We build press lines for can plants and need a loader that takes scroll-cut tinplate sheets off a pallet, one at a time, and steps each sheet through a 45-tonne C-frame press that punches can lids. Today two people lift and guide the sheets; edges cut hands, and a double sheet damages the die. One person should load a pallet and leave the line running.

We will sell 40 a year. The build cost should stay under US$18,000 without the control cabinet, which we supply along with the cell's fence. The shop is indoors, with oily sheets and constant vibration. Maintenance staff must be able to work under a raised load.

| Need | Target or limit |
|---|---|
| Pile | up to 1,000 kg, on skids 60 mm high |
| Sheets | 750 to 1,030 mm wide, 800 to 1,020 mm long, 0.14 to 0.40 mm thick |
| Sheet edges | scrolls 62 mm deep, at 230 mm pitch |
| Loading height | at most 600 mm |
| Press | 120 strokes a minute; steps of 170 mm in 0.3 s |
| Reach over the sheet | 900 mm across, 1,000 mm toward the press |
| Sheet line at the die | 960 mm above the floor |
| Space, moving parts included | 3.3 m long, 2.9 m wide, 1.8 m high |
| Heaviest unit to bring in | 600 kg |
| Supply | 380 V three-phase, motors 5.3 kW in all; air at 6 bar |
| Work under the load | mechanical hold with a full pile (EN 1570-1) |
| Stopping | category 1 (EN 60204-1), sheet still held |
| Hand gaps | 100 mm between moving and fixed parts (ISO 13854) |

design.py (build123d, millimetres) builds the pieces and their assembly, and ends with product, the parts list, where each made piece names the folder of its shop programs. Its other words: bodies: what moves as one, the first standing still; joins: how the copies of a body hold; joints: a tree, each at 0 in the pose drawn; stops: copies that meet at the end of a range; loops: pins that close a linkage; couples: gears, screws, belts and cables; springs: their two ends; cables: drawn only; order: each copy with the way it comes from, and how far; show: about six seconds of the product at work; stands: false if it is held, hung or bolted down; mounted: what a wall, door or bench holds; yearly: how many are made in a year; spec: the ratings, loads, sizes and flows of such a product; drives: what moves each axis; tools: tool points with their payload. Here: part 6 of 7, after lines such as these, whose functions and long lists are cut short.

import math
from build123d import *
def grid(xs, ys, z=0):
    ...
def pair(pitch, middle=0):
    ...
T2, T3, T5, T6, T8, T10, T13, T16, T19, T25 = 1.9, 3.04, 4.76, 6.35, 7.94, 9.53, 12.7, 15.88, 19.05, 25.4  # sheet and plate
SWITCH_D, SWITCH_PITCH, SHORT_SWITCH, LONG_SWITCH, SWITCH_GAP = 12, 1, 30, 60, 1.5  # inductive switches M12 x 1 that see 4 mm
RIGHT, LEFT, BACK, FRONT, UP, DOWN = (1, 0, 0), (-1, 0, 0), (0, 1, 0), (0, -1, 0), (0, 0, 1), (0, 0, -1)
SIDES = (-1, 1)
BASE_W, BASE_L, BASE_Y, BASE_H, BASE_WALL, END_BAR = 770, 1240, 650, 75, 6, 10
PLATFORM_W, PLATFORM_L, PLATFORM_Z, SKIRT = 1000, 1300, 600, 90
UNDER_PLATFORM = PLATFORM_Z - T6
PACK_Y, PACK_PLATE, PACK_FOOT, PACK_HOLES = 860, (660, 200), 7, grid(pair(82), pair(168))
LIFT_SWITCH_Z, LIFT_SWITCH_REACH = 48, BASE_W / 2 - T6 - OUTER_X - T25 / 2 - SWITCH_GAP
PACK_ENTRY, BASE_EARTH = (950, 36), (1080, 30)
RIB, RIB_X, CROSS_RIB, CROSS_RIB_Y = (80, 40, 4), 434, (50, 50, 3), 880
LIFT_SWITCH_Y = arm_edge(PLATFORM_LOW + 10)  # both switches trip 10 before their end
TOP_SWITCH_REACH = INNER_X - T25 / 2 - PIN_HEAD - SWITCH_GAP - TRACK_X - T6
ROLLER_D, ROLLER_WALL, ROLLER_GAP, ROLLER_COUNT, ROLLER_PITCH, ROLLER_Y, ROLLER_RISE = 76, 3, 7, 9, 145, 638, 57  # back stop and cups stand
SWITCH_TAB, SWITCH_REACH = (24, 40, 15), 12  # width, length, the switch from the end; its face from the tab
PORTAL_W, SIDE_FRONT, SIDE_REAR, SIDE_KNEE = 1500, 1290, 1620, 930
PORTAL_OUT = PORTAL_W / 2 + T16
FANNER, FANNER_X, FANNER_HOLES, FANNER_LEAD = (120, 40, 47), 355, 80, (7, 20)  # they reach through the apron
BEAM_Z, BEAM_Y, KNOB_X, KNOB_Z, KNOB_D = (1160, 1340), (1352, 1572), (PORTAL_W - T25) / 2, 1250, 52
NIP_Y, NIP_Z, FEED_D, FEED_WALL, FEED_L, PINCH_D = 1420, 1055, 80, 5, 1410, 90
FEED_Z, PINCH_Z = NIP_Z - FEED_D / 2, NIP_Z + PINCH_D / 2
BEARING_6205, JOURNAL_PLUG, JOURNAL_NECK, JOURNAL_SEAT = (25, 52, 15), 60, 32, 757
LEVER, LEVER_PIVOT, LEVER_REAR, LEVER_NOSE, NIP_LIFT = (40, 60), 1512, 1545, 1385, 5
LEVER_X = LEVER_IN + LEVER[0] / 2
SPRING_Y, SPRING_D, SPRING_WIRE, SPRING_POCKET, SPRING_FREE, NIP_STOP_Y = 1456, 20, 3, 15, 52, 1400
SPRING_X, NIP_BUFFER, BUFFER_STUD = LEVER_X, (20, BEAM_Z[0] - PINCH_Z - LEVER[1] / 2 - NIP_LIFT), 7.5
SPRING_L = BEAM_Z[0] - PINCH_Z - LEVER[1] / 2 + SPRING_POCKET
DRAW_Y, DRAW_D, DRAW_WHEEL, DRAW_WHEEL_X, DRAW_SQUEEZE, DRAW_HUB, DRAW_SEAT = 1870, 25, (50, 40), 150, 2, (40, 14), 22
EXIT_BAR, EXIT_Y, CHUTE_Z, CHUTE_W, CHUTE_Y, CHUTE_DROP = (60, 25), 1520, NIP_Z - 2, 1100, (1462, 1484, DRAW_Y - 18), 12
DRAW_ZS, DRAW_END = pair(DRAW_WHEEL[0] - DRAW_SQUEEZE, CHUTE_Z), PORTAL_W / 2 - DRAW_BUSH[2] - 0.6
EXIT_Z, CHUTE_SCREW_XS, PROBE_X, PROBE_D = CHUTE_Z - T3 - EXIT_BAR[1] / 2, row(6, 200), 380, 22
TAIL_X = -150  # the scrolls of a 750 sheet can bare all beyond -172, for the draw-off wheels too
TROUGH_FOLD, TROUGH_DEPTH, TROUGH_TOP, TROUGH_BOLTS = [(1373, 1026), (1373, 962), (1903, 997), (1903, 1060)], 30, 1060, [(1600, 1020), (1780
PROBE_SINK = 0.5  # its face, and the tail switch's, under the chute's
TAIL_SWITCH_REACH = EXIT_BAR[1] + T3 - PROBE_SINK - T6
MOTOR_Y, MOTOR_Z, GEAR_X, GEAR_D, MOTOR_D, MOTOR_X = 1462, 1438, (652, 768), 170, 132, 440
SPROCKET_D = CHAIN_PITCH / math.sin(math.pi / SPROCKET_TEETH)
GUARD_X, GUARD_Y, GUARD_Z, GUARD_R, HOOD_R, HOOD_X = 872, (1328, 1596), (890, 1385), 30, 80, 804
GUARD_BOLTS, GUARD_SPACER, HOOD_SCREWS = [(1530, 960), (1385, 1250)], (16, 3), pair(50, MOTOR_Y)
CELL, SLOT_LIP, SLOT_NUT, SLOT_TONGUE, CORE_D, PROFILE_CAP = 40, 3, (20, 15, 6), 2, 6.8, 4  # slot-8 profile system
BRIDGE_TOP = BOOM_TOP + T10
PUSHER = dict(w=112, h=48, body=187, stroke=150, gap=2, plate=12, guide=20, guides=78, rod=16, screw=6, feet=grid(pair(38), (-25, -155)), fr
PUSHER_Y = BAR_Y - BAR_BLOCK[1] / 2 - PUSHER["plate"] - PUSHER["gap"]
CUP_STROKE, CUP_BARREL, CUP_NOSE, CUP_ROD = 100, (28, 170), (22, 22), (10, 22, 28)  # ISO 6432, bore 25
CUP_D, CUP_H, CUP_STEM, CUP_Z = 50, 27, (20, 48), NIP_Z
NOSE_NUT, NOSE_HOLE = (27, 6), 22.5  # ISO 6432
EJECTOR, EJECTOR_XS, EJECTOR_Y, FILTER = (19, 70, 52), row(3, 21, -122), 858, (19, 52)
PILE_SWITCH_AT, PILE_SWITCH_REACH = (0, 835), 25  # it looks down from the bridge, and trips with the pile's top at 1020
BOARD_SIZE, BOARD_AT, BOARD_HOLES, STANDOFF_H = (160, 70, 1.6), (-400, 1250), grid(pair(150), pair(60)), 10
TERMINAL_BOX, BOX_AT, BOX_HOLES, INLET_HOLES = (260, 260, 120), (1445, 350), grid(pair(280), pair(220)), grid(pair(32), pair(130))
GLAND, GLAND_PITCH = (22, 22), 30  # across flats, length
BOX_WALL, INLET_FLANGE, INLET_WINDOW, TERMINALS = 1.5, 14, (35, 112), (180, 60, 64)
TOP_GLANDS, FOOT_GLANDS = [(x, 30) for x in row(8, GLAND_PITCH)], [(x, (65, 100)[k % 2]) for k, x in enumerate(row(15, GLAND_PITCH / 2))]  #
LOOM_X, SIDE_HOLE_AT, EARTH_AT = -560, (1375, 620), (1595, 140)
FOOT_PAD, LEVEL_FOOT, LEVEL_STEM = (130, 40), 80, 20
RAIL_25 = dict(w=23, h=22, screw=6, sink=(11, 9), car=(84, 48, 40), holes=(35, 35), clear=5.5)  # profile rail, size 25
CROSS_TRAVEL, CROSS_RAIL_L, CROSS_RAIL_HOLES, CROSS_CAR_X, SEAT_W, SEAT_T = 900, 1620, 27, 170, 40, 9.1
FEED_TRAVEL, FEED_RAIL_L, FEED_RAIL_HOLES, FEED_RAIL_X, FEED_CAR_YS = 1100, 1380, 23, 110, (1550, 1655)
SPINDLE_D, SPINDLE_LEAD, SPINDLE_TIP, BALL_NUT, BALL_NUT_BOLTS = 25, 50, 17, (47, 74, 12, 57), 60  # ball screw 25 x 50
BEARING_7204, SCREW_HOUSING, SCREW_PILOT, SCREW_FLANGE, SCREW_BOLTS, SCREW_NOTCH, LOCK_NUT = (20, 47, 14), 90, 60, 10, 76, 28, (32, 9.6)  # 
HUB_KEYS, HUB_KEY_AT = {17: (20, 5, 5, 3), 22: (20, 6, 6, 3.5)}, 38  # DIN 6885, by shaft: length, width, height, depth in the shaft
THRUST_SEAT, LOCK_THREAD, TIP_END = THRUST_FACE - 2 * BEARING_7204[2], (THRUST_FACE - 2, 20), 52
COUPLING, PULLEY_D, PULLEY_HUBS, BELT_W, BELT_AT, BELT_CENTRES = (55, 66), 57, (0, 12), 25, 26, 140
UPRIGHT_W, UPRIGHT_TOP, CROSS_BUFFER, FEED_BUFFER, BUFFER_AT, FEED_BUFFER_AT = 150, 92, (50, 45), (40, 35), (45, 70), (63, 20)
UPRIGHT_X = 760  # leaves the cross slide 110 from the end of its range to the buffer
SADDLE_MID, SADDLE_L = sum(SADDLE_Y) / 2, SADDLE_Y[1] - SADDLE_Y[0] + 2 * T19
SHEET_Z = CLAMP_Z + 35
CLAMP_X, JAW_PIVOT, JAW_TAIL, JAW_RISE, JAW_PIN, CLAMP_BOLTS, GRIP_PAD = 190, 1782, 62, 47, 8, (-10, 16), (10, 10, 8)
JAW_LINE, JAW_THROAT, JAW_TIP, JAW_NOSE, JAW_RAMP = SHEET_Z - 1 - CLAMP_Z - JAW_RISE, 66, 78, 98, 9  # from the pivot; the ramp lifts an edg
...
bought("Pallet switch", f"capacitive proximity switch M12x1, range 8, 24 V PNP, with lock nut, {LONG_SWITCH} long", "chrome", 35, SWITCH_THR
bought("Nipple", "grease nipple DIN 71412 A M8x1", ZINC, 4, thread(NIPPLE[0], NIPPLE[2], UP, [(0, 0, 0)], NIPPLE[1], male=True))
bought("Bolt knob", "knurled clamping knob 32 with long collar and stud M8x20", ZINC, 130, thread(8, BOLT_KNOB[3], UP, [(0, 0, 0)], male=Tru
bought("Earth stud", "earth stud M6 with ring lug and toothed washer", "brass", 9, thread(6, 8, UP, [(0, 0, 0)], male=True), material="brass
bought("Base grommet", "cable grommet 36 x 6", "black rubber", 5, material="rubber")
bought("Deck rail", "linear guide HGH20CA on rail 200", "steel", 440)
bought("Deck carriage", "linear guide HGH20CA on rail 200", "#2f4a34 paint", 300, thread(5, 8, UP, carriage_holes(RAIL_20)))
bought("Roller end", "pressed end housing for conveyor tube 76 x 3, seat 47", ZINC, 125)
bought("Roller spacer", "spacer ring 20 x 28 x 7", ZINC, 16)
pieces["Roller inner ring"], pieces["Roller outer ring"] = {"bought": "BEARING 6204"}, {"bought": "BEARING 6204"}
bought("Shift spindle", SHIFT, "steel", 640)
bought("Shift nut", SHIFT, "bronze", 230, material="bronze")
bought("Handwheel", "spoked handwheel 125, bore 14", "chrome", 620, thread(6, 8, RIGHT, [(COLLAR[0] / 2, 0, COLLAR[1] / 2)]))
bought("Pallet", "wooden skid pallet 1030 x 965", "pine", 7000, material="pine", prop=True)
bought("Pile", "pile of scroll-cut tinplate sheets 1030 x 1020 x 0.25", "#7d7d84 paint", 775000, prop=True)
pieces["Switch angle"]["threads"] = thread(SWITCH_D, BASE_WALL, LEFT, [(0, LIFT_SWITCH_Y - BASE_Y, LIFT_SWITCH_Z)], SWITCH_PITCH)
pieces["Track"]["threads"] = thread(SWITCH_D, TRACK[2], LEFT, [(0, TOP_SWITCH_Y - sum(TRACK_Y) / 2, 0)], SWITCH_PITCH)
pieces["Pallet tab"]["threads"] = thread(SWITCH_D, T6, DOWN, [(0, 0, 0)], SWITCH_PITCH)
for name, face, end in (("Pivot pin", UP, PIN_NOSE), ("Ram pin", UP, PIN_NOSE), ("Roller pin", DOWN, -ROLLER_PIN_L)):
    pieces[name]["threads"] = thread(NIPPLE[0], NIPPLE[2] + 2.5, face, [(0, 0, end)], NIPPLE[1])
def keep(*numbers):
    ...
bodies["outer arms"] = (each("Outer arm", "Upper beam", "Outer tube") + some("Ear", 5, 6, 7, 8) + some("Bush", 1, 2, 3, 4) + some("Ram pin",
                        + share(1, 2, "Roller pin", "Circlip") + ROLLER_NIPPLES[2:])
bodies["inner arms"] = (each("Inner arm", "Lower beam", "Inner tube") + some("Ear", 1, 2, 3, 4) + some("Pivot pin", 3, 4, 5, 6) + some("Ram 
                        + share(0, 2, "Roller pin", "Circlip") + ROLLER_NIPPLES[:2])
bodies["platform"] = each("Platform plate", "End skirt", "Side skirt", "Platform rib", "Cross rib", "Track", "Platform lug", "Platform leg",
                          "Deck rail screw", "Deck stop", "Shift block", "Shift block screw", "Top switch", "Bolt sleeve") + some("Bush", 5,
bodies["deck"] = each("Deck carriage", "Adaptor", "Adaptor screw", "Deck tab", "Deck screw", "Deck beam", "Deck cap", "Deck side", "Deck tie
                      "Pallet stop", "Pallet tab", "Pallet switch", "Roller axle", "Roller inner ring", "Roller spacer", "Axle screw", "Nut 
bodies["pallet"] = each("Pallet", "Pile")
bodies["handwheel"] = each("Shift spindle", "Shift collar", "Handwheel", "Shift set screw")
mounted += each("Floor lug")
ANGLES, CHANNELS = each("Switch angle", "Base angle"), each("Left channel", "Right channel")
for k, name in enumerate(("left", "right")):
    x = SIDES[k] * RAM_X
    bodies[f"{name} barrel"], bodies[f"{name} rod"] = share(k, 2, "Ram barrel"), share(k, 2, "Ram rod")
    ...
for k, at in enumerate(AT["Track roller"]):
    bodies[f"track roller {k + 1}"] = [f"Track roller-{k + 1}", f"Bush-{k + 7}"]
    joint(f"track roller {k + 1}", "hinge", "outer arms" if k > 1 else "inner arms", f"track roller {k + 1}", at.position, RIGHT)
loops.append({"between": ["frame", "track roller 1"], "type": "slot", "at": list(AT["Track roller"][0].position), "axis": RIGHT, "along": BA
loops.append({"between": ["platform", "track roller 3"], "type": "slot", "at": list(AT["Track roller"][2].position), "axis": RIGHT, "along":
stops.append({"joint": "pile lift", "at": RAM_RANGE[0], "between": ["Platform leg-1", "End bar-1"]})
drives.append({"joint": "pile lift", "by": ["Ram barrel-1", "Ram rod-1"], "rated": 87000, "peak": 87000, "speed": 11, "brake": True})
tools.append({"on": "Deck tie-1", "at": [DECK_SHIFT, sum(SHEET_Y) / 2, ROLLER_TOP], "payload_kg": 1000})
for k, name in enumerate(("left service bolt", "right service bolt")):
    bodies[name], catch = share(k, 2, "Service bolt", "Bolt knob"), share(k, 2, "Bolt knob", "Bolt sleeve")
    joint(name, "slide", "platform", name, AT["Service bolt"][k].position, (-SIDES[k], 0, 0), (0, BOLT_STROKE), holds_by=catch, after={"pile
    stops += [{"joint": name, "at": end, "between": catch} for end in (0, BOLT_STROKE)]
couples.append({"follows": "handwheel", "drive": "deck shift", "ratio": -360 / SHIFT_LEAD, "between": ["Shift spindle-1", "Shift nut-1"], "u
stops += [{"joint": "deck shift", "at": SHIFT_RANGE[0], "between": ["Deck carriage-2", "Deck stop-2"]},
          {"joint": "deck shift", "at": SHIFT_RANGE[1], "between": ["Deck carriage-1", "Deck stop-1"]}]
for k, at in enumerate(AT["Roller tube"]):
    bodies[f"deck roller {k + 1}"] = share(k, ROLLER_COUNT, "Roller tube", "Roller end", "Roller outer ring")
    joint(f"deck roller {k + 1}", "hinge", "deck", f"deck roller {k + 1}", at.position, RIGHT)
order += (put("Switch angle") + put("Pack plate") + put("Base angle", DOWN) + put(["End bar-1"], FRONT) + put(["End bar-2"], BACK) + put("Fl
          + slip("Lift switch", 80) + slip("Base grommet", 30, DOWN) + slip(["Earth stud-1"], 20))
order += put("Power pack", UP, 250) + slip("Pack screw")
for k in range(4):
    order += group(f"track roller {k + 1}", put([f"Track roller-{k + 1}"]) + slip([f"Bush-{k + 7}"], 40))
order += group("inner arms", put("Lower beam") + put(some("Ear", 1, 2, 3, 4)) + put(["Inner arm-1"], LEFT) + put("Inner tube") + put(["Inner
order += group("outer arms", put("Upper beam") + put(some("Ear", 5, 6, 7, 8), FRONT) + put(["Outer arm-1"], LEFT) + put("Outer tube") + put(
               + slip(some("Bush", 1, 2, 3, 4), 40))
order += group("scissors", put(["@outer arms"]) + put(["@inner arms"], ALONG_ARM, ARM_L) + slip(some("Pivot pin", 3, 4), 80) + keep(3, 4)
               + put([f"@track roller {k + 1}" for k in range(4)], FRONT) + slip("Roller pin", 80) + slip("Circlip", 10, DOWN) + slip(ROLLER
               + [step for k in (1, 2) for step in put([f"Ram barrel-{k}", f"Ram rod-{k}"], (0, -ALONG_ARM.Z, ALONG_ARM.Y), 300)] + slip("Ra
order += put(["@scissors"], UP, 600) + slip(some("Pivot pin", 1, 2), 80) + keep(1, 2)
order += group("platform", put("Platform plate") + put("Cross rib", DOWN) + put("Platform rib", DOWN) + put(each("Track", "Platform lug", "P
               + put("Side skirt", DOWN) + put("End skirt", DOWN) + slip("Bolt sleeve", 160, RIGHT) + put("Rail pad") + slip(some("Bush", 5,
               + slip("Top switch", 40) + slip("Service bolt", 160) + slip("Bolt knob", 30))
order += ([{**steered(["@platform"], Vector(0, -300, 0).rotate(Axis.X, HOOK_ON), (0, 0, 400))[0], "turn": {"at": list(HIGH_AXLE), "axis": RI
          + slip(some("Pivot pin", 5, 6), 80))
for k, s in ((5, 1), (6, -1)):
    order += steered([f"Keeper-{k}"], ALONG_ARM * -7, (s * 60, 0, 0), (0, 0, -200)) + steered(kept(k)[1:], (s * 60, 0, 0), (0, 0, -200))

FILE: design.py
order += (put("Deck rail") + slip("Deck rail screw", 40) + put(some("Deck carriage", 1, 3), LEFT) + put(some("Deck carriage", 2, 4), RIGHT) + slip("Deck stop") + put("Adaptor")
          + slip("Adaptor screw"))
order += group("deck", put("Deck tie") + put("Nut bracket", DOWN) + put("Deck side") + put("Deck beam") + put("Deck cap") + put("Deck tab") + put("Pallet stop") + put(CHANNELS)
               + put("Pallet tab") + steered(["Pallet switch-1"], (0, 0, -SWITCH_REACH - T6 - 2), (0, -100, 0))
               + put(each("Shift spindle", "Shift nut"), RIGHT, 250) + slip("Shift nut screw") + put("Shift block", LEFT, 200))
order += put(["@deck"], UP, 200) + slip("Deck screw") + slip("Shift block screw") + slip("Shift collar", 130) + slip("Handwheel", 50) + slip("Shift set screw")
for k in range(ROLLER_COUNT):
    order += group(f"deck roller {k + 1}", put([f"Roller tube-{k + 1}"]) + slip(share(k, ROLLER_COUNT, "Roller end"), 40) + put([f"Roller axle-{k + 1}"], RIGHT, 950)
                   + slip(share(k, ROLLER_COUNT, "Roller inner ring", "Roller outer ring"), 40) + slip(share(k, ROLLER_COUNT, "Roller spacer"), 40))
order += put([f"@deck roller {k + 1}" for k in range(ROLLER_COUNT)]) + slip("Axle screw", 45) + put("Pallet") + put("Pile")

# ---------------------------------------------------------------- portal and pick-up
made(S235, PALE, "Left side", "Right side", "Trough roof", "Portal foot", "Low tie", "High tie", "Exit bar")
made(S235, GREY, "Beam top", "Beam floor", "Beam back", "Beam end")
made(SHEET, GREY, "Beam cover", "Trough face", "Trough band")
made(INOX, BRIGHT, "Wall", "Apron", "Apron end", "Chute", "Blade", "Cup stem")
made(INOX, "#8f8c90 paint", "Blade pad")
made(S235, "chrome", "Feed tube", "Idle journal", "Drive journal", "Cross bar", "Draw shaft")
made(S235, ZINC, "Feed housing", "Pinch tube", "Pinch axle", "Hanger", "Hanger foot", "Valve stand", "Motor shim")
made("TPU", "black rubber", "Pinch cover")
made(S235, RED, "Left lever", "Right lever")
made("spring steel", "blackened steel", "Nip spring")
made(SHEET, YELLOW, "Guard face", "Guard back", "Guard band", "Guard shelf", "Guard hood", "Hood back", "Hood floor")
made(S235, YELLOW, "Guard spacer")
made("aluminium 6063-T6", ALU, "Side arm", "Boom", "Head rail", "Head tie")
made(AL6061, ALU, "Blade holder", "Bridge")
made(AL6061, "#6d7681 paint", "Bar post", "Cup block")
made("FR4", "green plastic", "Junction board")
GEARED, GUIDED, ROUND = ("gear motor 380 V 0.55 kW 1400 rpm, reducer 7.5:1, on feet", "guided air cylinder 32 x 150 with reed switches",
                         "air cylinder ISO 6432 25 x 100 with flow controls and reed switch")
bought("Fanner", "magnetic sheet fanner 120 x 40 x 47", BRIGHT, 1400, thread(6, 20, DOWN, grid(pair(FANNER_HOLES), [0])))
bought("Fanner washer", "thick hardened washer DIN 6340 M6", ZINC, 5)
bought("Tail switch", f"{SWITCH}, {LONG_SWITCH} long", "chrome", 35, thread(SWITCH_D, T6 + TAIL_SWITCH_REACH, UP, [(0, 0, T6)], SWITCH_PITCH, male=True))
bought("Pile switch", "photo switch M12x1 with background suppression, range 400, 24 V, NC, with lock nut", "chrome", 35,
       thread(SWITCH_D, T6 + PILE_SWITCH_REACH, UP, [(0, 0, T6)], SWITCH_PITCH, male=True))
bought("Wave spring", "bearing preload wave spring that clings in a bore of 52, 8 free, 120 N at 4", "steel", 6, material="spring steel")
bought("Nose nut", "cylinder nut ISO 6432 M22x1.5", ZINC, 12, thread(CUP_NOSE[0], NOSE_NUT[1], DOWN, [(0, 0, 0)], 1.5))
bought("Cup regulator", "miniature air regulator with reverse flow, for tube 6, set to 0.8 bar", "#4a4c52 paint", 60, material="aluminium")
bought("Terminal box", "steel terminal box 260 x 260 x 120 with terminal rails, screen clamps and 23 cable glands", "#c9cdc6 paint", 5200,
       thread(4, 12, RIGHT, [(TERMINAL_BOX[0] / 2, y, TERMINAL_BOX[2] / 2 + z) for z, y, _ in INLET_HOLES]))
bought("Probe", "double-sheet probe M22x1, 24 V", "chrome", 110, thread(PROBE_D, EXIT_BAR[1] + T3 - PROBE_SINK, UP, [(0, 0, 0)], 1, male=True))
bought("Knob", "mushroom knob 52 with stud M10x16", "chrome", 300, thread(10, 16, UP, [(0, 0, 0)], male=True))
bought("Back grommet", "cable grommet 36 x 5", "black rubber", 5, material="rubber")
bought("Grommet", "cable grommet 36 x 16", "black rubber", 9, material="rubber")
pieces["Feed inner ring"], pieces["Feed outer ring"] = {"bought": "BEARING 6205"}, {"bought": "BEARING 6205"}
pieces.update({f"Pinch {name}": pieces[f"Roller {name}"] for name in ("end", "spacer", "inner ring", "outer ring")})
pieces["Rod nut"], pieces["Boom washer"] = {"bought": "ISO4035 M10x1.25"}, {"bought": "ISO7089 M8"}
bought("Draw bush", "oil-filled sintered bronze flange bush 25 x 32 x 20", "bronze", 55, material="bronze")
WHEEL = "roller 50 x 40, polyurethane cast on an aluminium hub"
bought("Draw tyre", f"{WHEEL}, bore {DRAW_D}", "black rubber", 34, material="rubber")
for name, what, finish, grams, bore, material in (("Draw wheel", WHEEL, ALU, 110, DRAW_D, "aluminium"),
                                                  ("Draw collar", "set collar 40 x 14", ZINC, 85, DRAW_D, "steel"),
                                                  ("Draw pulley", "round-belt pulley 44", ALU, 60, DRAW_D, "aluminium"),
                                                  ("Feed pulley", "round-belt pulley 76", ALU, 150, JOURNAL_NECK, "aluminium")):
    wall = (DRAW_HUB[0] - DRAW_D) / 2
    bought(name, f"{what}, bore {bore}", finish, grams, thread(6, wall, RIGHT, [(bore / 2 + wall, 0, DRAW_HUB[1] / 2)]), material=material)
# Stretched by 8%, the belt carries 40 N; the draw-off asks 15. It is threaded round the shafts and the exit bar, and then joined; a new one likewise.
bought("Draw belt", "polyurethane round belting 5, cut to 1020 and butt-welded in place", "#3f8f4a plastic", 24, material="rubber")
bought("Nip stop", "rubber buffer 20 x 25 with stud M8", "black rubber", 18, thread(8, BUFFER_STUD, UP, [(0, 0, 0)], male=True))
bought("Gear motor", GEARED, "#c3c5c9 paint", 14500, thread(5, 12, RIGHT, [(HOOD_X - T2, y - MOTOR_Y, 0) for y in HOOD_SCREWS]), material="aluminium")
bought("Motor shaft", GEARED, "steel", 400)
bought("Key", "parallel key DIN 6885 A 8x7x28", "steel", 11)
bought("Sprocket", "sprocket 08B-1, 17 teeth, bore 24 with keyway", "blackened steel", 560, thread(6, 16, FRONT, [(9, 6 - SPROCKET_D / 2, 0)]))
bought("Chain", "roller chain 08B-1, 84 links", "blackened steel", 740)
bought("Side arm cap", "profile end cap 60 x 60 with ribbed peg", BLACK, 14, material="PA6")
bought("Head cap", "profile end cap 40 x 80 with ribbed pegs", BLACK, 12, material="PA6")
bought("Slot nut", "slot nut 8 M8", ZINC, 11, thread(8, SLOT_NUT[2] + SLOT_TONGUE, UP, [(0, 0, SLOT_TONGUE - SLOT_LIP)]))
bought("Light eye", "through-beam photo sensor 24 V on bracket", BLACK, 60, material="ABS")
bought("Pusher body", GUIDED, ALU, 2100, material="aluminium")
bought("Pusher slide", GUIDED, "steel", 1450, thread(6, 11, BACK, [(x, PUSHER["gap"] + PUSHER["plate"], z) for x, z, _ in PUSHER["front"]]))
bought("Cup cylinder", ROUND, BRIGHT, 260, thread(*CUP_NOSE, UP, [(0, 0, 0)], 1.5, male=True))
bought("Cup rod", ROUND, "chrome", 110, thread(*CUP_ROD[:2], DOWN, [(0, 0, -CUP_ROD[1] - CUP_ROD[2])], 1.25, male=True))
bought("Cup", "bellows suction cup 50, NBR, with nipple M10x1", "#9c5a48 plastic", 28, thread(10, 8, UP, [(0, 0, CUP_H + 8)], 1, male=True), material="rubber NBR")
bought("Fitting", "push-in fitting M5 for tube 6", "chrome", 5, thread(5, 4, UP, [(0, 0, 0)], male=True), material="brass")
bought("Ejector", "vacuum ejector with vacuum switch, 24 V", "#4a4c52 paint", 110, thread(10, 10, UP, [(0, 0, EJECTOR[2])], 1), material="aluminium")
bought("Filter", "vacuum filter M10x1", "white plastic", 12, thread(10, 8, UP, [(0, 0, 0)], 1, male=True), material="PP")
bought("Manifold", "valve manifold, six 5/2 solenoid valves 24 V 1 W", "#35363c paint", 650, material="aluminium")
for name, d, height, grams in (("Standoff", 3, STANDOFF_H, 2), ("Trough post", 5, TROUGH_DEPTH, 13)):
    bought(name, f"hexagon stand-off M{d}x{height}, male and female", "brass", grams, thread(d, 1.5 * d, UP, [(0, 0, 0)], male=True) + thread(d, 2 * d + 1, UP, [(0, 0, height)]),
           material="brass")
bought("Detector", "double-sheet controller 24 V 3 W", "#c9cdc6 plastic", 260, material="ABS")
bought("Inlet", "modular heavy-duty connector 24B, keyed, with earth: 12 poles 500 V 16 A and 100 signal poles", "#8b8f94 paint", 480, material="aluminium")
bought("Stop button", "emergency stop button in box, two NC contacts, 24 V", "#d8b51c plastic", 190, material="ABS")
bought("Air unit", "filter regulator G1/4 with gauge and 24 V dump valve", "#5c6066 paint", 520, material="aluminium")
pieces["Exit bar"]["threads"] = [t for d, x in ((PROBE_D, PROBE_X), (SWITCH_D, TAIL_X)) for t in thread(d, EXIT_BAR[1], UP, [(x, 0, EXIT_BAR[1] / 2)], 1)]
pieces["Bridge"]["threads"] = thread(SWITCH_D, T10, DOWN, [(*PILE_SWITCH_AT, 0)], SWITCH_PITCH)
pieces["Cup stem"]["threads"] = thread(10, 15, UP, [(0, 0, CUP_STEM[1])], 1.25) + thread(10, 10, DOWN, [(0, 0, 0)], 1)

bodies["feed roller"] = each("Feed tube", "Idle journal", "Drive journal", "Feed inner ring", "Feed pulley") + share(1, 2, "Key", "Sprocket", "Sprocket screw") + ["Draw screw-9"]
bodies["lower draw shaft"] = share(0, 2, "Draw shaft", "Draw wheel", "Draw tyre") + ["Draw collar-1", "Draw pulley-1"] + some("Draw screw", 1, 2, 5, 8)
bodies["upper draw shaft"] = share(1, 2, "Draw shaft", "Draw wheel", "Draw tyre") + some("Draw collar", 2, 3) + some("Draw screw", 3, 4, 6, 7)
bodies["motor shaft"] = each("Motor shaft") + share(0, 2, "Key", "Sprocket", "Sprocket screw")
bodies["nip levers"] = each("Left lever", "Right lever", "Pinch axle", "Pinch inner ring", "Pinch spacer", "Pinch screw") + some("Bush", 11, 12)
bodies["pinch roller"] = each("Pinch tube", "Pinch cover", "Pinch end", "Pinch outer ring")
bodies["cup bar"] = each("Pusher slide", "Bar post", "Post screw", "Cross bar", "Cup block", "Pinch bolt", "Hanger", "Hanger screw", "Hanger foot", "Cup cylinder", "Nose nut")
mounted += each("Portal foot")

join("weld", each("Left side", "Right side"), "Portal foot")
join_all("weld", each("Beam end", "Beam back"), each("Beam top", "Beam floor"))
join("weld", "Beam end", "Beam back")
join("snap", "Grommet", each("Beam top", "Left side"))
join("snap", "Back grommet", "Beam back")
join("weld", each("Idle journal", "Drive journal"), "Feed tube")
join("press", "Feed inner ring", each("Idle journal", "Drive journal"))
join("press", "Wave spring", ["Feed housing-1"])
join("press", "Draw bush", each("Left side", "Right side"))
join("glue", "Pinch cover", "Pinch tube")
join("weld", "Pinch end", "Pinch tube")
join("press", "Pinch outer ring", "Pinch end")
join("press", "Pinch inner ring", "Pinch axle")
join("press", some("Bush", 11, 12), each("Left lever", "Right lever"))
join("weld", each("Guard band", "Guard hood", "Guard shelf", "Guard spacer"), "Guard face")
join("weld", "Guard shelf", "Guard band")
join("weld", "Hood floor", "Hood back")
join("weld", "Trough band", "Trough face")
join("weld", "Trough roof", "Left side")
join("press", "Side arm cap", "Side arm")
join("press", "Head cap", "Head rail")
join("clamp", each("Bar post", "Cup block"), "Cross bar")
join("weld", "Hanger foot", "Hanger")

NIP_ANGLE = -math.degrees(math.atan2(NIP_LIFT, LEVER_PIVOT - NIP_STOP_Y + NIP_BUFFER[0] / 2))
joint("feed rollers", "hinge", "frame", "motor shaft", (HOOD_X, MOTOR_Y, MOTOR_Z), LEFT)
joint("lower roller", "hinge", "frame", "feed roller", (JOURNAL_SEAT, NIP_Y, FEED_Z), LEFT)
joint("nip", "hinge", "frame", "nip levers", (LEVER_X, LEVER_PIVOT, PINCH_Z), RIGHT, (NIP_ANGLE, 0))
joint("upper roller", "hinge", "nip levers", "pinch roller", (0, NIP_Y, PINCH_Z), LEFT)
for name, z in zip(("lower draw shaft", "upper draw shaft"), DRAW_ZS):
    joint(name, "hinge", "frame", name, (PORTAL_W / 2, DRAW_Y, z), LEFT)
couples += [{"follows": "lower roller", "drive": "feed rollers", "between": ["Sprocket-1", "Sprocket-2"], "belt": "Chain-1"},
            {"follows": "upper roller", "drive": "lower roller", "between": ["Pinch cover-1", "Feed tube-1"], "friction": True},
            {"follows": "lower draw shaft", "drive": "lower roller", "between": ["Draw pulley-1", "Feed pulley-1"], "belt": "Draw belt-1"},
            {"follows": "upper draw shaft", "drive": "lower draw shaft", "between": ["Draw tyre-3", "Draw tyre-1"], "friction": True}]
stops += [{"joint": "nip", "at": 0, "between": ["Pinch cover-1", "Feed tube-1"]}, {"joint": "nip", "at": NIP_ANGLE, "between": ["Left lever-1", "Nip stop-1"]}]
springs += [{"copy": f"Nip spring-{k + 1}", "from": ["frame", [s * SPRING_X, SPRING_Y, BEAM_Z[0]]], "to": ["nip levers", [s * SPRING_X, SPRING_Y, BEAM_Z[0] - SPRING_L]]} for k,
            s in enumerate(SIDES)]
drives.append({"joint": "feed rollers", "by": ["Gear motor-1", "Motor shaft-1"], "rated": 24, "peak": 48, "speed": 1120})
joint("pusher", "slide", "frame", "cup bar", (0, PUSHER_Y, BRIDGE_TOP + PUSHER["h"] / 2), BACK, (0, PUSHER["stroke"]))
drives.append({"joint": "pusher", "by": ["Pusher body-1", "Pusher slide-1"], "rated": 400, "peak": 480, "speed": 300})
# Both cups move at once. They lift at 6 bar, and land on the pile with 40 N each, less than the bar's own weight takes off the pusher's guide.
for k, name in enumerate(("left cup", "right cup")):
    bodies[name] = share(k, 2, "Cup rod", "Rod nut", "Cup stem") + [f"Cup-{k + 1}", f"Fitting-{k + 1}"]
    joint(name, "slide", "cup bar", name, AT["Cup rod"][k].position, DOWN, (0, CUP_STROKE))
    drives.append({"joint": name, "by": [f"Cup cylinder-{k + 1}", f"Cup rod-{k + 1}"], "rated": 245, "peak": 245, "speed": 300})
    tools.append({"on": f"Cup-{k + 1}", "at": list(AT["Cup"][k].position), "payload_kg": 1.6})

for k, name in enumerate(("Left side", "Right side")):
    order += group(name, put([f"Portal foot-{k + 1}"]) + put(name) + ([] if k else put("Trough roof", RIGHT) + slip("Trough post", 20)) + slip(share(k, 2, "Draw bush"), 30))
order += group("feed roller", put("Feed tube") + put("Idle journal", LEFT) + put("Drive journal", RIGHT) + slip("Feed pulley", 100) + slip(["Draw screw-9"])
               + slip(share(0, 2, "Feed inner ring", "Feed outer ring"), 100)
               + slip(share(1, 2, "Feed inner ring", "Feed outer ring"), 100))
for k, name in enumerate(("lower draw shaft", "upper draw shaft")):
    shaft, *hubs = bodies[name][:7]
    order += group(name, put([shaft]) + slip(hubs[:4], 700) + slip(hubs[4:], 60) + slip(bodies[name][7:]))
order += group("trough", put("Trough face") + put("Trough band", LEFT))
order += group("idle housing", put(["Feed housing-1"]) + put("Wave spring", RIGHT, 30))
order += group("draw shafts", put(["@lower draw shaft"]) + put(["@upper draw shaft"]))
order += group("pinch roller", put("Pinch tube") + slip("Pinch end", 40) + put("Pinch cover", RIGHT, 1450) + put("Pinch axle", RIGHT, 1450)
               + slip(each("Pinch inner ring", "Pinch outer ring"), 40)
               + slip("Pinch spacer", 40) + put("Left lever", LEFT) + put("Right lever", RIGHT) + slip("Pinch screw", 60) + slip(some("Bush", 11, 12), 40))
order += group("beam", put("Beam floor") + put("Beam end") + put("Beam back") + put("Beam top") + slip("Spring peg") + slip("Nip stop", 30) + slip(["Grommet-1"], 30)
               + slip("Back grommet", 30, DOWN)
               + slip("Standoff", 200) + slip("Junction board", 220) + slip("Board screw", 220) + slip("Detector", 220) + slip("Detector screw", 220))
order += group("hood back", put("Hood back") + put("Hood floor", LEFT))
order += group("guard", put("Guard face") + put("Guard band", LEFT) + put("Guard hood", LEFT) + put("Guard shelf", LEFT) + put("Guard spacer", LEFT))
for k in range(2):
    order += group(f"side arm {k + 1}", put([f"Side arm-{k + 1}"]) + put(some("Slot nut", 2 * k + 1, k + 5), FRONT, 220) + put([f"Slot nut-{2 * k + 2}"], BACK, 50)
                   + put([f"Side arm cap-{k + 1}"], FRONT, 30)
                   + put([f"Light eye-{k + 1}"]) + slip([f"Eye screw-{k + 1}"]))
    order += group(f"cup {k + 1}", put([f"Hanger-{k + 1}"]) + put([f"Hanger foot-{k + 1}"], DOWN) + put(share(k, 2, "Cup cylinder", "Cup rod"), UP, 320)
                   + put([f"Nose nut-{k + 1}"], DOWN, 70) + put([f"Rod nut-{k + 1}"], DOWN, 30)
                   + put([f"Cup stem-{k + 1}"], DOWN, 30) + put([f"Cup-{k + 1}"], DOWN, 30) + slip([f"Fitting-{k + 1}"], 20) + put([f"Cup block-{k + 1}"], FRONT)
                   + slip(share(k, 2, "Hanger screw")))
order += group("head", put("Head tie") + put(["Slot nut-15"], LEFT) + put(["Slot nut-16"], RIGHT) + put(["Head rail-1"], LEFT) + put(["Head rail-2"], RIGHT)
               + slip("Head tie screw") + put("Head cap", FRONT, 30)
               + put("Blade holder", DOWN) + slip("Holder screw", 40) + slip("Holder front screw") + put("Blade", FRONT) + slip("Blade screw") + put("Blade pad", FRONT) + slip("Pad screw"))

order += group("portal", put(["@Left side"]) + put(each("Low tie", "High tie", "Exit bar"), RIGHT) + slip(share(0, 2, "Tie screw")) + put(["@feed roller", "@draw shafts"], RIGHT)
               + put(["@Right side"], RIGHT, 200)
               + [{"put": ["Draw belt-1"], "in_place": "opened"}] + put(["@trough"], DOWN) + slip("Trough screw")
               + slip(share(1, 2, "Tie screw")) + put(["@idle housing"], LEFT, 110) + slip(["Feed housing-2"], 110) + slip("Feed housing screw")
               + put("Fanner", FRONT) + slip("Fanner washer", 20) + slip("Fanner screw") + slip("Probe", 60, DOWN) + slip("Tail switch", 60)
               + steered(["Chute-1"], (0, 0, 4), (0, -10, 0), (0, 0, 150)) + slip("Chute screw")
               + put(["@pinch roller"], UP, 350) + slip(some("Pivot pin", 7, 8), 80) + keep(11, 12) + put("Nip spring") + put(["@beam"], UP, 220) + slip("Beam screw")
               + put(each("Wall", "Apron", "Apron end"), FRONT) + slip("Wall screw") + put("Beam cover", FRONT) + slip("Cover screw") + slip("Knob", 30)
               + put(["@side arm 1", "@side arm 2"], FRONT) + slip("Side arm screw") + put("Motor shim") + put(each("Gear motor", "Motor shaft")) + slip("Motor screw", 180)
               + put("Guard back", RIGHT) + put(["@hood back"], RIGHT) + slip("Hood screw")
               + put("Key", UP, 20) + put("Sprocket", RIGHT) + slip("Sprocket screw") + [{"put": ["Chain-1"], "in_place": "opened"}] + put(["@guard"], RIGHT) + slip("Guard screw")
               + put("Boom") + put("Boom washer") + slip("Boom screw") + put(some("Slot nut", 8, 10, 12, 14), FRONT, 500) + put(some("Slot nut", 7, 9, 11, 13), FRONT, 400)
               + put("Bridge") + slip("Bridge screw")
               + put(each("Pusher body", "Pusher slide")) + slip("Pusher screw") + put(some("Ejector", 1, 2, 3)) + slip(each("Ejector screw")[:6], 60)
               + put(some("Filter", 1, 2, 3)) + put("Cup regulator") + slip("Regulator screw", 60) + put("Pile switch")
               + put("Valve stand") + slip("Stand screw") + put(["Manifold-1"], FRONT, 40)
               + slip(share(0, 2, "Manifold screw")) + put(["@head"]) + slip("Head screw") + put("Bar post", BACK) + slip("Post screw") + put("Cross bar", RIGHT, 1100)
               + put(["@cup 1"], LEFT, 250) + put(["@cup 2"], RIGHT, 250)
               + slip("Pinch bolt") + slip(["Terminal box-1", "Stop button-1", "Air unit-1"], 60) + slip("Terminal box screw", 140) + slip(each("Box screw")[:4], 70)
               + slip("Inlet", 60) + slip("Inlet screw", 70) + slip(["Grommet-2"], 30, DOWN) + slip(some("Earth stud", 2, 3), 20))
order += put(["@portal"], UP, 1200)

# ---------------------------------------------------------------- indexing table
made(S235, PALE, "Top rail", "Top rail cap", "Low rail", "Table leg", "Table post", "Table tie", "Drive tie", "Button plate", "Leg plate", "Cross seat", "Bracket pad",
     "Bracket base", "Upright", "Servo upright", "Switch tab", "Saddle plate", "Nut plate", "Chain plate", "Shelf", "Saddle beam", "Feed seat", "Saddle front", "Saddle rear",
     "Motor plate", "Outrigger", "Cable tray", "Feed tray")
made(S235, ZINC, "Strip post", "Striker")
made(S235, YELLOW, "Foot pad")
made(SHEET, YELLOW, "Coupling guard", "Belt guard", "Belt guard end", "Belt roof")
made(S235, "blackened steel", "Screw housing", "Screw cap")
made(C45, "blackened steel", "Clamp body", "Jaw")
made("wear steel 450 HB", "blackened steel", "Square pad")
made(AL6061, ALU, "Nut housing", "Square stand", "Pull bridge", "Pull post", "Carriage plate")
made(INOX, BRIGHT, "Inner strip", "Outer strip", "Fence")
SERVO_NAME, SMALL = "servo motor 380 V 1.8 kW 1500 rpm 11.5 N m, flange 130, 17-bit encoder", "guided air cylinder 16 x 40 with flow controls and reed switches"
FLAT, COMPACT = "flat twin-rod air cylinder 16 x 150 with flow controls and reed switches", "compact air cylinder 32 x 10 with rod fork and reed switch"
bought("Level foot", "bolt-down swivel levelling foot 80, M20", "blackened steel", 620, thread(LEVEL_STEM, 86, UP, [(0, 0, 110)], male=True))
pieces["Foot nut"] = {"bought": "ISO4035 M20"}
bought("Slide switch", f"{SWITCH}, {SHORT_SWITCH} long", "chrome", 22, SWITCH_THREAD)
bought("Screw key", "parallel key DIN 6885 A 5x5x20", "steel", 4)
bought("Servo key", "parallel key DIN 6885 A 6x6x20", "steel", 5)
for name, length, span in (("Cross", CROSS_RAIL_L, 2 * UPRIGHT_X), ("Feed", FEED_RAIL_L, SADDLE_L)):
    guide, screw = f"linear guide HGH25CA on rail {length}", f"ball screw {SPINDLE_D} x {SPINDLE_LEAD}, {span:.0f} between bearings, ends machined, with flange nut"
    bought(f"{name} rail", guide, "steel", round(3.2 * length))
    bought(f"{name} carriage", guide, "#2f4a34 paint", 510, thread(6, 9, UP, carriage_holes(RAIL_25)))
    bought(f"{name} screw", screw, "steel", round(3.7 * span), [end for face, z in ((UP, LOCK_THREAD[1]), (DOWN, -span - LOCK_THREAD[1]))
                                                                for end in thread(BEARING_7204[0], LOCK_THREAD[1] - LOCK_THREAD[0], face, [(0, 0, z)], 1, male=True)])
    bought(f"{name} nut", screw, "steel", 700)
bought("Thrust inner ring", "angular-contact ball bearing 7204 B, sealed", "steel", 36)
bought("Thrust outer ring", "angular-contact ball bearing 7204 B, sealed", "steel", 74)
pieces["Jaw pin"] = {"bought": "ISO2338 8x24"}
pieces["Bracket dowel"], pieces["Clamp dowel"], pieces["Motor plate washer"] = {"bought": "ISO2338 8x32"}, {"bought": "ISO2338 6x24"}, {"bought": "ISO7089 M8"}
bought("Lock nut", "self-locking bearing nut GUK M20x1", "steel", 30, thread(BEARING_7204[0], LOCK_NUT[1], DOWN, [(0, 0, 0)], 1))
bought("Servo case", SERVO_NAME, "#1c1d20 paint", 8160, material="aluminium")
bought("Servo rotor", SERVO_NAME, "steel", 340)
bought("Coupling", "backlash-free jaw coupling 55 x 66, bores 17 and 22 with keyways", ALU, 330, thread(6, 16, BACK, [(0, COUPLING[0] / 2, z) for z in (12, COUPLING[1] - 12)]),
       material="aluminium")
for name, bore, hub in zip(("Screw pulley", "Servo pulley"), HUB_KEYS, PULLEY_HUBS):
    bought(name, f"toothed pulley HTD 5M-25, 36 teeth, one flange, bore {bore} with keyway", ALU, 200, thread(6, pulley_screw(hub)[0] - bore / 2, RIGHT, [pulley_screw(hub)]),
           material="aluminium")
bought("Belt", "toothed belt HTD 460-5M-25", "black rubber", 45, material="rubber")
for name, (d, height), joules in (("Cross buffer", CROSS_BUFFER, 150), ("Feed buffer", FEED_BUFFER, 60)):
    bought(name, f"cellular polyurethane buffer {d} x {height}, {joules} J, with stud M8", "black rubber", d + height, thread(8, BUFFER_STUD, UP, [(0, 0, 0)], male=True))
for name, size, length, grams in (("Cross", CROSS_CHAIN, 920, 40), ("Feed", FEED_CHAIN, 720, 5)):
    bought(f"{name} chain end", f"end bracket, sold with its energy chain {size['h']} x {size['w']}, radius {size['r']}, {length} long", BLACK, grams, material="PA6")
bought("Squarer body", SMALL, ALU, 300, material="aluminium")
bought("Squarer slide", SMALL, "steel", 190, thread(4, 7, BACK, [(x, SQUARER_FACE, z) for x, z, _ in SQUARER["front"]]))
bought("Puller body", FLAT, ALU, 480, material="aluminium")
bought("Puller slide", FLAT, "steel", 230, thread(4, 7, BACK, [(x, PULLER_FACE, z) for x, z, _ in PULLER["front"]]))
bought("Pull cup", "flat suction cup 40, polyurethane, with nipple M10x1", "#9c5a48 plastic", 12, thread(10, 5, UP, [(0, 0, PULL_CUP[1] + 5)], 1, male=True), material="rubber")
bought("Jaw switch", "flat inductive proximity switch 28 x 10 x 16, range 4, 24 V PNP", BLACK, 20, material="ABS")
bought("Grip pad", "serrated gripper pad 10 x 10 x 8, tool steel 58 HRC, tapped M4", "blackened steel", 6, thread(4, 6, UP, [(0, 0, GRIP_PAD[2])]))
bought("Clamp cylinder", COMPACT, ALU, 170, material="aluminium")
bought("Clamp rod", COMPACT, "steel", 190)
pieces["Switch tab"]["threads"] = thread(SWITCH_D, T6, DOWN, [(0, 0, 0)], SWITCH_PITCH)
pieces["Pull post"]["threads"] = thread(10, 6, UP, [(0, 0, PULL_TOP)], 1)

CROSS_RAIL_SCREWS, FEED_RAIL_SCREWS = each("Rail screw")[:2 * CROSS_RAIL_HOLES], each("Rail screw")[2 * CROSS_RAIL_HOLES:]
COVERED = [screw for screw in FEED_RAIL_SCREWS if place_of(screw).position.Y < FEED_CAR_YS[1] + RAIL_25["car"][0]]
BEARING_SEATS = ("Screw housing", "Screw cap", "Housing screw", "Thrust outer ring", "Servo case", "Servo screw", "Switch tab", "Slide switch")
ON_SCREW, NUT_SEAT = ("Thrust inner ring", "Lock nut", "Screw key"), ("Nut housing", "Ball nut screw", "Nut housing screw")
CROSS_CHAIN_END, FEED_CHAIN_END = ("Cross chain end", "Cross chain screw"), ("Feed chain end", "Feed chain screw")
bodies["cross screw"] = each("Cross screw", "Coupling") + ["Servo rotor-1", "Servo key-1"] + some("Hub screw", 1, 2) + share(0, 2, *ON_SCREW)
bodies["saddle"] = each("Cross carriage", "Carriage screw", "Cross nut", "Saddle plate", "Nut plate", "Chain plate", "Shelf", "Saddle beam", "Feed seat", "Saddle front",
                        "Saddle rear", "Saddle end screw", "Feed rail", "Feed tray", "Outrigger", "Strip post", "Strip post screw", "Inner strip", "Outer strip", "Fence",
                        "Inner strip screw", "Strip screw", "Fence screw", "Jaw switch", "Jaw switch screw", "Square stand", "Square stand screw", "Squarer body", "Squarer screw",
                        "Pull bridge", "Pull bridge screw", "Puller body", "Puller screw", "Motor plate", "Motor plate washer", "Motor plate screw", "Jack screw", "Belt",
                        "Belt guard", "Belt guard end", "Belt roof", "Roof screw", "Feed buffer")
bodies["saddle"] += FEED_RAIL_SCREWS + share(0, 2, *NUT_SEAT, *FEED_CHAIN_END) + share(1, 2, *BEARING_SEATS, *CROSS_CHAIN_END, "Manifold", "Manifold screw", "Table guard screw")
bodies["saddle"] += ["Ejector-4", "Filter-4", "Earth stud-5"] + some("Ejector screw", 7, 8)
bodies["feed screw"] = each("Feed screw", "Screw pulley") + ["Hub screw-3"] + share(1, 2, *ON_SCREW)
bodies["feed rotor"] = ["Servo rotor-2", "Servo key-2", "Servo pulley-1", "Hub screw-4"]
bodies["carriage"] = each("Feed carriage", "Plate screw", "Feed nut", "Carriage plate", "Striker", "Striker screw", "Clamp body", "Jaw pin", "Clamp screw", "Clamp dowel",
                          "Clamp cylinder", "Clamp cylinder screw") + share(1, 2, *NUT_SEAT, *FEED_CHAIN_END)
bodies["side squarer"] = each("Squarer slide", "Square pad", "Square pad screw")
bodies["back squarer"] = each("Puller slide", "Pull post", "Pull post screw", "Pull cup") + ["Fitting-3"]
mounted += each("Foot pad")

join("weld", "Top rail cap", "Top rail")
join("weld", "Cross seat", "Top rail")
for upright in ("Table leg", "Table post"):
    join("weld", upright, "Top rail")
    join("weld", upright, "Low rail")
join_all("weld", some("Table tie", 1, 2) + each("Drive tie"), "Top rail")
join("weld", some("Table leg", 1, 3, 2, 4), some("Table tie", 3, 4))
join("weld", "Leg plate", "Table leg")
join("weld", "Button plate", some("Table tie", 1, 2))
join("weld", "Bracket pad", "Drive tie")
join("weld", each("Upright", "Servo upright"), some("Bracket base", 1, 2, 2))
join("press", "Bracket dowel", "Bracket pad")
join("weld", "Switch tab", ["Top rail-2", "Saddle beam-2"])
join_all("weld", "Cable tray", "Drive tie")
join_all("weld", each("Saddle plate", "Nut plate", "Chain plate", "Shelf", "Outrigger"), "Saddle beam")
join_all("weld", "Feed tray", each("Nut plate", "Shelf"))
join("weld", "Feed tray", some("Saddle plate", 2, 1))
join("weld", "Feed seat", "Saddle beam")
join("press", "Thrust inner ring", each("Cross screw", "Feed screw"))
join("weld", "Belt guard end", "Belt guard")
join("press", "Jaw pin", "Clamp body")
join("press", "Clamp dowel", "Clamp body")

# 11.5 N m on a lead of 50 gives 1300 N, and 1500 rpm give 1250 mm/s.
# The cross slide moves 195 kg, its rotor and screw counted. An index of 170 in 0.3 s asks 1470 N: at 120 strokes a minute 1140 N rms, 88% of rated.
# From full speed the peak force stops the cross slide (150 J) in 47 and the feed slide (45 J) in 14: both before their buffers, which could take all of it.
# Against whirl, each ball screw is fixed in a thrust pair at both ends. The left bracket and the saddle's rear end are tightened where their screw puts them,
# with its far lock nut 0.05 short of home; the nut is then drawn up through the cap, and stretches the screw against its growth when warm.
# All screws on the slides, the drives and the cup bar go in with medium thread lock.
SERVO_DRIVE = {"rated": 1300, "peak": 3250, "speed": 1250}

joint("cross slide", "slide", "frame", "saddle", AT["Cross carriage"][0].position, RIGHT, pair(CROSS_TRAVEL))
joint("cross screw", "hinge", "frame", "cross screw", DRIVEN_ENDS[0].position, RIGHT)
joint("feed slide", "slide", "saddle", "carriage", AT["Feed carriage"][0].position, BACK, (0, FEED_TRAVEL))
joint("feed screw", "hinge", "saddle", "feed screw", DRIVEN_ENDS[1].position, BACK)
joint("feed rotor", "hinge", "saddle", "feed rotor", AT["Servo rotor"][1].position, BACK)
couples += [{"follows": "cross screw", "drive": "cross slide", "ratio": -360 / SPINDLE_LEAD, "between": ["Cross screw-1", "Cross nut-1"], "unit": True},
            {"follows": "feed screw", "drive": "feed slide", "ratio": -360 / SPINDLE_LEAD, "between": ["Feed screw-1", "Feed nut-1"], "unit": True},
            {"follows": "feed rotor", "drive": "feed screw", "between": ["Screw pulley-1", "Servo pulley-1"], "belt": "Belt-1"}]
drives += [{"joint": name, "by": [f"Servo case-{k + 1}", f"Servo rotor-{k + 1}"], **SERVO_DRIVE} for k, name in enumerate(("cross slide", "feed slide"))]
for name, unit, size, way, force, speed in (("side squarer", "Squarer", SQUARER, LEFT, 100, 100), ("back squarer", "Puller", PULLER, FRONT, 200, 300)):
    joint(name, "slide", "saddle", name, (AT[f"{unit} body"][0] * Pos(0, 0, size["h"] / 2)).position, way, (0, size["stroke"]))
    drives.append({"joint": name, "by": each(f"{unit} body", f"{unit} slide"), "rated": force, "peak": 1.2 * force, "speed": speed})
for k, name in enumerate(("left", "right")):
    fork = AT["Clamp rod"][k].position + Vector(0, 0, T16 + JAW_RISE)
    bodies[f"{name} jaw"], bodies[f"{name} clamp rod"] = share(k, 2, "Jaw", "Grip pad", "Grip screw"), [f"Clamp rod-{k + 1}"]
    joint(f"{name} clamp", "slide", "carriage", f"{name} clamp rod", AT["Clamp rod"][k].position, DOWN, (0, CLAMP_STROKE))
    joint(f"{name} jaw", "hinge", "carriage", f"{name} jaw", AT["Jaw"][k].position, RIGHT)
    loops.append({"between": [f"{name} jaw", f"{name} clamp rod"], "type": "slot", "at": list(fork), "axis": RIGHT, "along": BACK})
    drives.append({"joint": f"{name} clamp", "by": [f"Clamp cylinder-{k + 1}", f"Clamp rod-{k + 1}"], "rated": 440, "peak": 480, "speed": 80})
    tools.append({"on": f"Clamp body-{k + 1}", "at": [fork.X, JAW_PIVOT + JAW_TIP, SHEET_Z], "payload_kg": 1.6})


def bear(k):
    """Housings, bearings and caps on both ends of the cross screw (0) or the feed screw (1)."""
    steps = slip(share(k, 2, "Screw housing"), 260)
    for rings in zip(share(k, 2, "Thrust inner ring"), share(k, 2, "Thrust outer ring")):
        steps += slip(rings, 260)
    caps = [step for cap in share(k, 2, "Screw cap") for step in steered([cap], place_of(cap).z_axis.direction * TIP_END, (0, 0, 200))]
    return (steps + slip(share(k, 2, "Lock nut"), 260) + caps + slip(share(k, 2, "Housing screw"), 260) + slip(("Cross buffer", "Feed buffer")[k], 30)
            + slip(share(k, 2, "Slide switch"), 60) + slip([f"Screw key-{k + 1}"], 10))


for k, name in enumerate(("Cross", "Feed")):
    order += group(f"{name} screw", put([f"Nut housing-{k + 1}"]) + slip(each(f"{name} screw", f"{name} nut"), 1500) + slip(share(k, 2, "Ball nut screw")))
    order += group(f"{name} servo", put(share(k, 2, "Servo case", "Servo rotor")) + slip([f"Servo key-{k + 1}"], 10))
    order += group(f"jaw {k + 1}", put([f"Jaw-{k + 1}"]) + put([f"Grip pad-{k + 1}"], DOWN, 20) + slip([f"Grip screw-{k + 1}"]))
    order += group(f"bracket {k + 1}", put([f"Bracket base-{k + 1}"]) + put([f"Upright-{k + 1}"]) + (put("Servo upright") if k else []))
order += group("carriage", put("Carriage plate") + [step for k in range(2) for step in put(share(k, 2, "Clamp cylinder", "Clamp rod"), DOWN)] + slip("Clamp cylinder screw")
               + put("Clamp body") + put("Clamp dowel", DOWN, 40) + slip("Clamp screw") + steered(["@jaw 1", "@jaw 2"], (0, 160, 0)) + slip("Jaw pin", 40)
               + put("Striker", DOWN) + slip("Striker screw") + slip(["Feed chain end-2"], 30) + slip(share(1, 2, "Feed chain screw"), 40))
order += group("feed drive", put("Motor plate") + put(["@Feed servo"], BACK, 70) + slip(share(1, 2, "Servo screw"), 180))
order += group("bed", put("Inner strip") + put("Pull bridge", DOWN) + slip("Pull bridge screw") + slip("Jaw switch", 20, RIGHT) + slip("Jaw switch screw")
               + put(each("Puller body", "Puller slide")) + slip("Puller screw") + put("Pull post", FRONT) + slip("Pull post screw") + put("Pull cup") + slip(["Fitting-3"], 20))
for k in range(4):
    order += group(f"foot {k + 1}", put([f"Foot pad-{k + 1}"]) + put([f"Level foot-{k + 1}"]) + slip(share(k, 4, "Foot screw")) + put([f"Foot nut-{k + 1}"]))
order += group("belt guard", put("Belt guard") + put("Belt guard end", BACK))
order += group("saddle", put("Saddle beam") + put(each("Saddle plate", "Nut plate", "Chain plate", "Shelf", "Outrigger"), DOWN) + put("Feed tray") + put("Feed seat")
               + put(share(1, 2, "Switch tab")) + put("Strip post") + slip("Strip post screw")
               + slip(["Cross chain end-2", "Feed chain end-1"], 100) + slip(share(1, 2, "Cross chain screw") + share(0, 2, "Feed chain screw"), 100)
               + [step for k in range(2) for step in put(share(k, 2, "Feed rail", "Feed carriage"))]
               + [{**slip([screw], 40)[0], "aside": {car: [0, 600, 0] for car in each("Feed carriage")}} for screw in COVERED]
               + slip([screw for screw in FEED_RAIL_SCREWS if screw not in COVERED], 40) + put(each("Saddle front", "Saddle rear")) + slip("Saddle end screw")
               + put(["@Feed screw"]) + bear(1) + slip("Jack screw") + put(["@feed drive"], FRONT, 250) + slip("Motor plate washer", 20) + slip("Motor plate screw")
               + slip("Screw pulley", 60) + slip(["Hub screw-3"], 30) + slip("Belt", 60) + slip("Servo pulley", 60) + slip(["Hub screw-4"])
               + put(["@belt guard"], DOWN, 300) + put("Belt roof") + slip("Roof screw") + slip(share(1, 2, "Table guard screw"), 70)
               + put("Square stand") + slip("Square stand screw") + put(each("Squarer body", "Squarer slide")) + slip("Squarer screw") + put("Square pad", LEFT, 30)
               + slip("Square pad screw") + put(["Ejector-4"]) + slip(some("Ejector screw", 7, 8), 60) + put(["Filter-4"]) + slip(["Earth stud-5"], 20) + slip(["Manifold-2"], 60)
               + slip(share(1, 2, "Manifold screw"), 60))
order += group("table", put("Table leg") + put("Leg plate", DOWN) + put("Low rail") + put(some("Table tie", 3, 4)) + put("Table post") + put("Top rail") + put("Top rail cap")
               + put("Cable tray") + put(some("Table tie", 1, 2) + each("Drive tie")) + slip("Button plate", 30) + put(each("Cross seat", "Bracket pad") + share(0, 2, "Switch tab"))
               + put([f"@foot {k + 1}" for k in range(4)], DOWN) + slip(some("Stop button", 2, 3), 60) + slip(each("Box screw")[4:], 70)
               + put(["Cross chain end-1"]) + slip(share(0, 2, "Cross chain screw"), 60) + put("Cross rail") + slip(CROSS_RAIL_SCREWS, 40)
               + put(some("Cross carriage", 1, 3), LEFT, 760) + put(some("Cross carriage", 2, 4), RIGHT, 760) + put(["@bracket 1", "@bracket 2"]) + slip("Bracket screw")
               + put(share(1, 2, "Bracket dowel"), UP, 50) + put(["@Cross screw"]) + bear(0) + put(share(0, 2, "Bracket dowel"), UP, 50) + slip("Coupling", 260)
               + put(["@Cross servo"], RIGHT, 70) + slip(share(0, 2, "Servo screw"), 180) + slip(some("Hub screw", 1, 2), 40) + put("Coupling guard")
               + slip(share(0, 2, "Table guard screw")) + slip(["Earth stud-4"], 20) + put(["@saddle"], UP, 300) + slip("Carriage screw")
               + put(["@carriage"]) + slip("Plate screw") + slip("Nut housing screw", 130) + put(["@bed"]) + put(each("Outer strip", "Fence"))
               + slip(each("Inner strip screw", "Strip screw", "Fence screw"), 55))
order += put(["@table"], BACK, 600)

# ---------------------------------------------------------------- cables and hoses
# The cabinet (isolator, breakers, PLC, safety relay, two servo drives, inverter, pump contactor, 24 V supply) is left out; its cable plugs into the inlet.
# Rails:  380 V 3~ 50 Hz with earth, 16 A from the cabinet's breakers; 24 V DC, 3 A from its supply; air, 6 bar through the filter regulator; oil, 140 bar from the power pack.
# Pump motor 1.1 kW, 2.7 A: contactor with overload relay, 4 x 1.5. Lowering valve 24 V, 0.8 A: PLC output through the safety relay, 3 x 0.75; it shuts without power, and the check valve holds the lift.
# The pile switch (NC, 3 x 0.25) lies in the contactor's coil circuit, and stops the pump whatever the PLC or the light beam do.
# Gear motor 0.55 kW, 1.6 A: inverter 0.75 kW, 4 x 1.5 screened. The tail switch (3 x 0.25) calls its creep speed.
# Cross and feed servo 1.8 kW, 6.6 A and 16.5 A at peak: a servo drive each, with a braking resistor, 4 x 1.5 screened; encoders 5 V, 3 screened pairs each.
# Pick-up valves, vacuum switches, reed switches and double-sheet controller, 24 V, 0.5 A: junction board in the beam (fuse 1 A), 18 x 0.5 to the PLC.
# The outer ejectors serve the two cups; the middle one is plugged, ready for a third cup.
# Saddle valves, vacuum switch, feed slide switches, jaw switches and the reed switches of clamps and squarers, 24 V, 0.5 A: PLC, 25 x 0.25 through the energy chain.
# The clamps shut only when both jaw switches see the sheet. The slides index only while the press's cam switch, an input of the PLC, shows the punch clear.
# Lift, top, pallet and cross slide switches and light beam: PLC inputs, 3 x 0.25 each; the limit switches also act on their servo drives. Dump valve: safety relay, 3 x 0.75.
# Three stop buttons (4 x 0.75) and the door switch or light curtain of the press cell's fence: two channels to the safety relay, which stops the press too.
# Stop category 1 (EN 60204-1): the drives brake at peak torque, and after 0.2 s the relay takes their torque, the contactor, the lowering valve and the portal's air. A drive without power
# shorts its motor, and so brakes it. The saddle's air is taken off before the dump valve, and the clamps' valve rests shut, so that the sheet stays held.
OUTSIDE, ON_BEAM = -PORTAL_OUT - TOP_GLANDS[0][1], BEAM_Z[1] + 6
TOP_ENTRIES, FOOT_ENTRIES = ([tuple((AT["Terminal box"][0] * Pos(x, s * (TERMINAL_BOX[1] / 2 + GLAND[1]), z)).position) for x, z in glands]
                             for s, glands in ((1, TOP_GLANDS), (-1, FOOT_GLANDS)))  # from the rear to the front
HEADER_TOP = BEAM_Y[1] - T5 - STANDOFF_H - BOARD_SIZE[2] - 9
PLC_PLUG, PICK_UP_PLUG, DETECTOR_PLUG = ((BOARD_AT[0] + x, HEADER_TOP, BOARD_AT[1] + z) for x, z in ((-35, -26), (-37, 26), (62, -26)))
BLUE, CLEAR_HOSE, EARTH = "#2d5f9e plastic", "#c9c9c4 plastic", "green and yellow plastic"


def from_box(k):
    """Up out of a gland on the terminal box."""
    x, y, z = TOP_ENTRIES[k]
    return [(x, y, z), (x, y, z + 35)]


def to_floor(d, k):
    """From a gland under the terminal box to a lane of its own on the floor: 1 to 10 run to the table, the rest to the lift."""
    (x, y, z), lane = FOOT_ENTRIES[k], -910 - 12 * (10 - k if k <= 10 else k - 11)
    return [(x, y, z), (x, y, z - 30), (lane, y, 85), (lane, y, d / 2)]


def along_floor(d, k, y, x):
    """On from there to y, and across to x."""
    start = to_floor(d, k)
    return [*start, (start[-1][0], y, d / 2), (x, y, d / 2)]


# Inside the box, a loom of single cores runs from the inlet to the terminals
cable(16, *[(AT["Terminal box"][0] * Pos(x, 0, TERMINALS[2] - 4)).position for x in (TERMINAL_BOX[0] / 2, TERMINALS[0] / 2 - INLET_FLANGE)])

# Earth, 6 mm2: from the terminal box to a stud on the portal, and on from there to the lift's base, the beam, the table and the saddle
BASE_STUD, PORTAL_STUD, BEAM_STUD, TABLE_STUD, SADDLE_STUD = ((at * Pos(0, 0, 4)).position for at in AT["Earth stud"])
cable(5, FOOT_ENTRIES[0], (*FOOT_ENTRIES[0][:2], EARTH_AT[1]), PORTAL_STUD, finish=EARTH)
cable(5, PORTAL_STUD, (-824, EARTH_AT[0], 60), (-824, EARTH_AT[0] - 60, 2.5), (-824, BASE_EARTH[0], 2.5), (-450, BASE_EARTH[0], 2.5), BASE_STUD, finish=EARTH)
cable(5, PORTAL_STUD, (-790, 1635, 290), (-790, 1800, 290), (-885, TABLE_STUD.Y, 290), (-885, TABLE_STUD.Y, TABLE_STUD.Z), TABLE_STUD, finish=EARTH)
cable(5, PORTAL_STUD, (-772, 1610, 200), (-772, 1610, 640), (-772, 1585, 780), (-772, 1585, KNOB_Z), BEAM_STUD, bend=18, finish=EARTH)

# Lift
PACK_Z = BASE_WALL + T10
cable(10, *along_floor(10, 14, PACK_ENTRY[0] + 4, -520), (-450, PACK_ENTRY[0] + 4, PACK_ENTRY[1]), (-290, PACK_ENTRY[0] + 4, PACK_ENTRY[1]),
      (-255, PACK_ENTRY[0] + 4, PACK_Z + 88), (-196, PACK_ENTRY[0] + 4, PACK_Z + 88))
cable(6, *along_floor(6, 13, PACK_ENTRY[0] - 7, -520), (-450, PACK_ENTRY[0] - 7, PACK_ENTRY[1]), (-283, PACK_ENTRY[0] - 7, PACK_ENTRY[1]), (-283, PACK_Y - 140, PACK_ENTRY[1]),
      (-120, PACK_Y - 140, PACK_Z + 125), (0, PACK_Y - 140, PACK_Z + 125), (0, PACK_Y - 100, PACK_Z + 125))
cable(5, *along_floor(5, 12, LIFT_SWITCH_Y, -520), (-470, LIFT_SWITCH_Y, LIFT_SWITCH_Z), (T6 - BASE_W / 2 + LIFT_SWITCH_REACH - LONG_SWITCH, LIFT_SWITCH_Y, LIFT_SWITCH_Z))
# The top switch and the pallet switch share a spiral cable, which hangs from the platform's rear edge
SPIRAL_TOP, RIB_UNDER = (-150, PLATFORM_L - 15, UNDER_PLATFORM - SKIRT - 10), UNDER_PLATFORM - CROSS_RIB[1] - 4
TOP_LEAD, PALLET_LEAD = (AT["Top switch"][0] * Pos(0, 0, SHORT_SWITCH - TOP_SWITCH_REACH)).position, (AT["Pallet switch"][0] * Pos(0, 0, LONG_SWITCH - SWITCH_REACH)).position
cable(6, *along_floor(6, 11, 1190, -600), (-520, SPIRAL_TOP[1], 3), (SPIRAL_TOP[0], SPIRAL_TOP[1], 3), (SPIRAL_TOP[0], SPIRAL_TOP[1], 110), (50, SPIRAL_TOP[1], 230),
      "platform", (-330, SPIRAL_TOP[1], 360), (*SPIRAL_TOP[:2], 440), SPIRAL_TOP, bend=50)
cable(4, "platform", TOP_LEAD, TOP_LEAD + Vector(22, 0, 0), (TOP_LEAD.X + 22, TOP_LEAD.Y + 50, UNDER_PLATFORM - 3), (TOP_LEAD.X + 22, CROSS_RIB_Y - 90, UNDER_PLATFORM - 3),
      (-150, CROSS_RIB_Y - 40, RIB_UNDER), (-150, CROSS_RIB_Y + 40, RIB_UNDER), (-150, CROSS_RIB_Y + 90, UNDER_PLATFORM - 3), (*SPIRAL_TOP[:2], UNDER_PLATFORM - 3), SPIRAL_TOP)
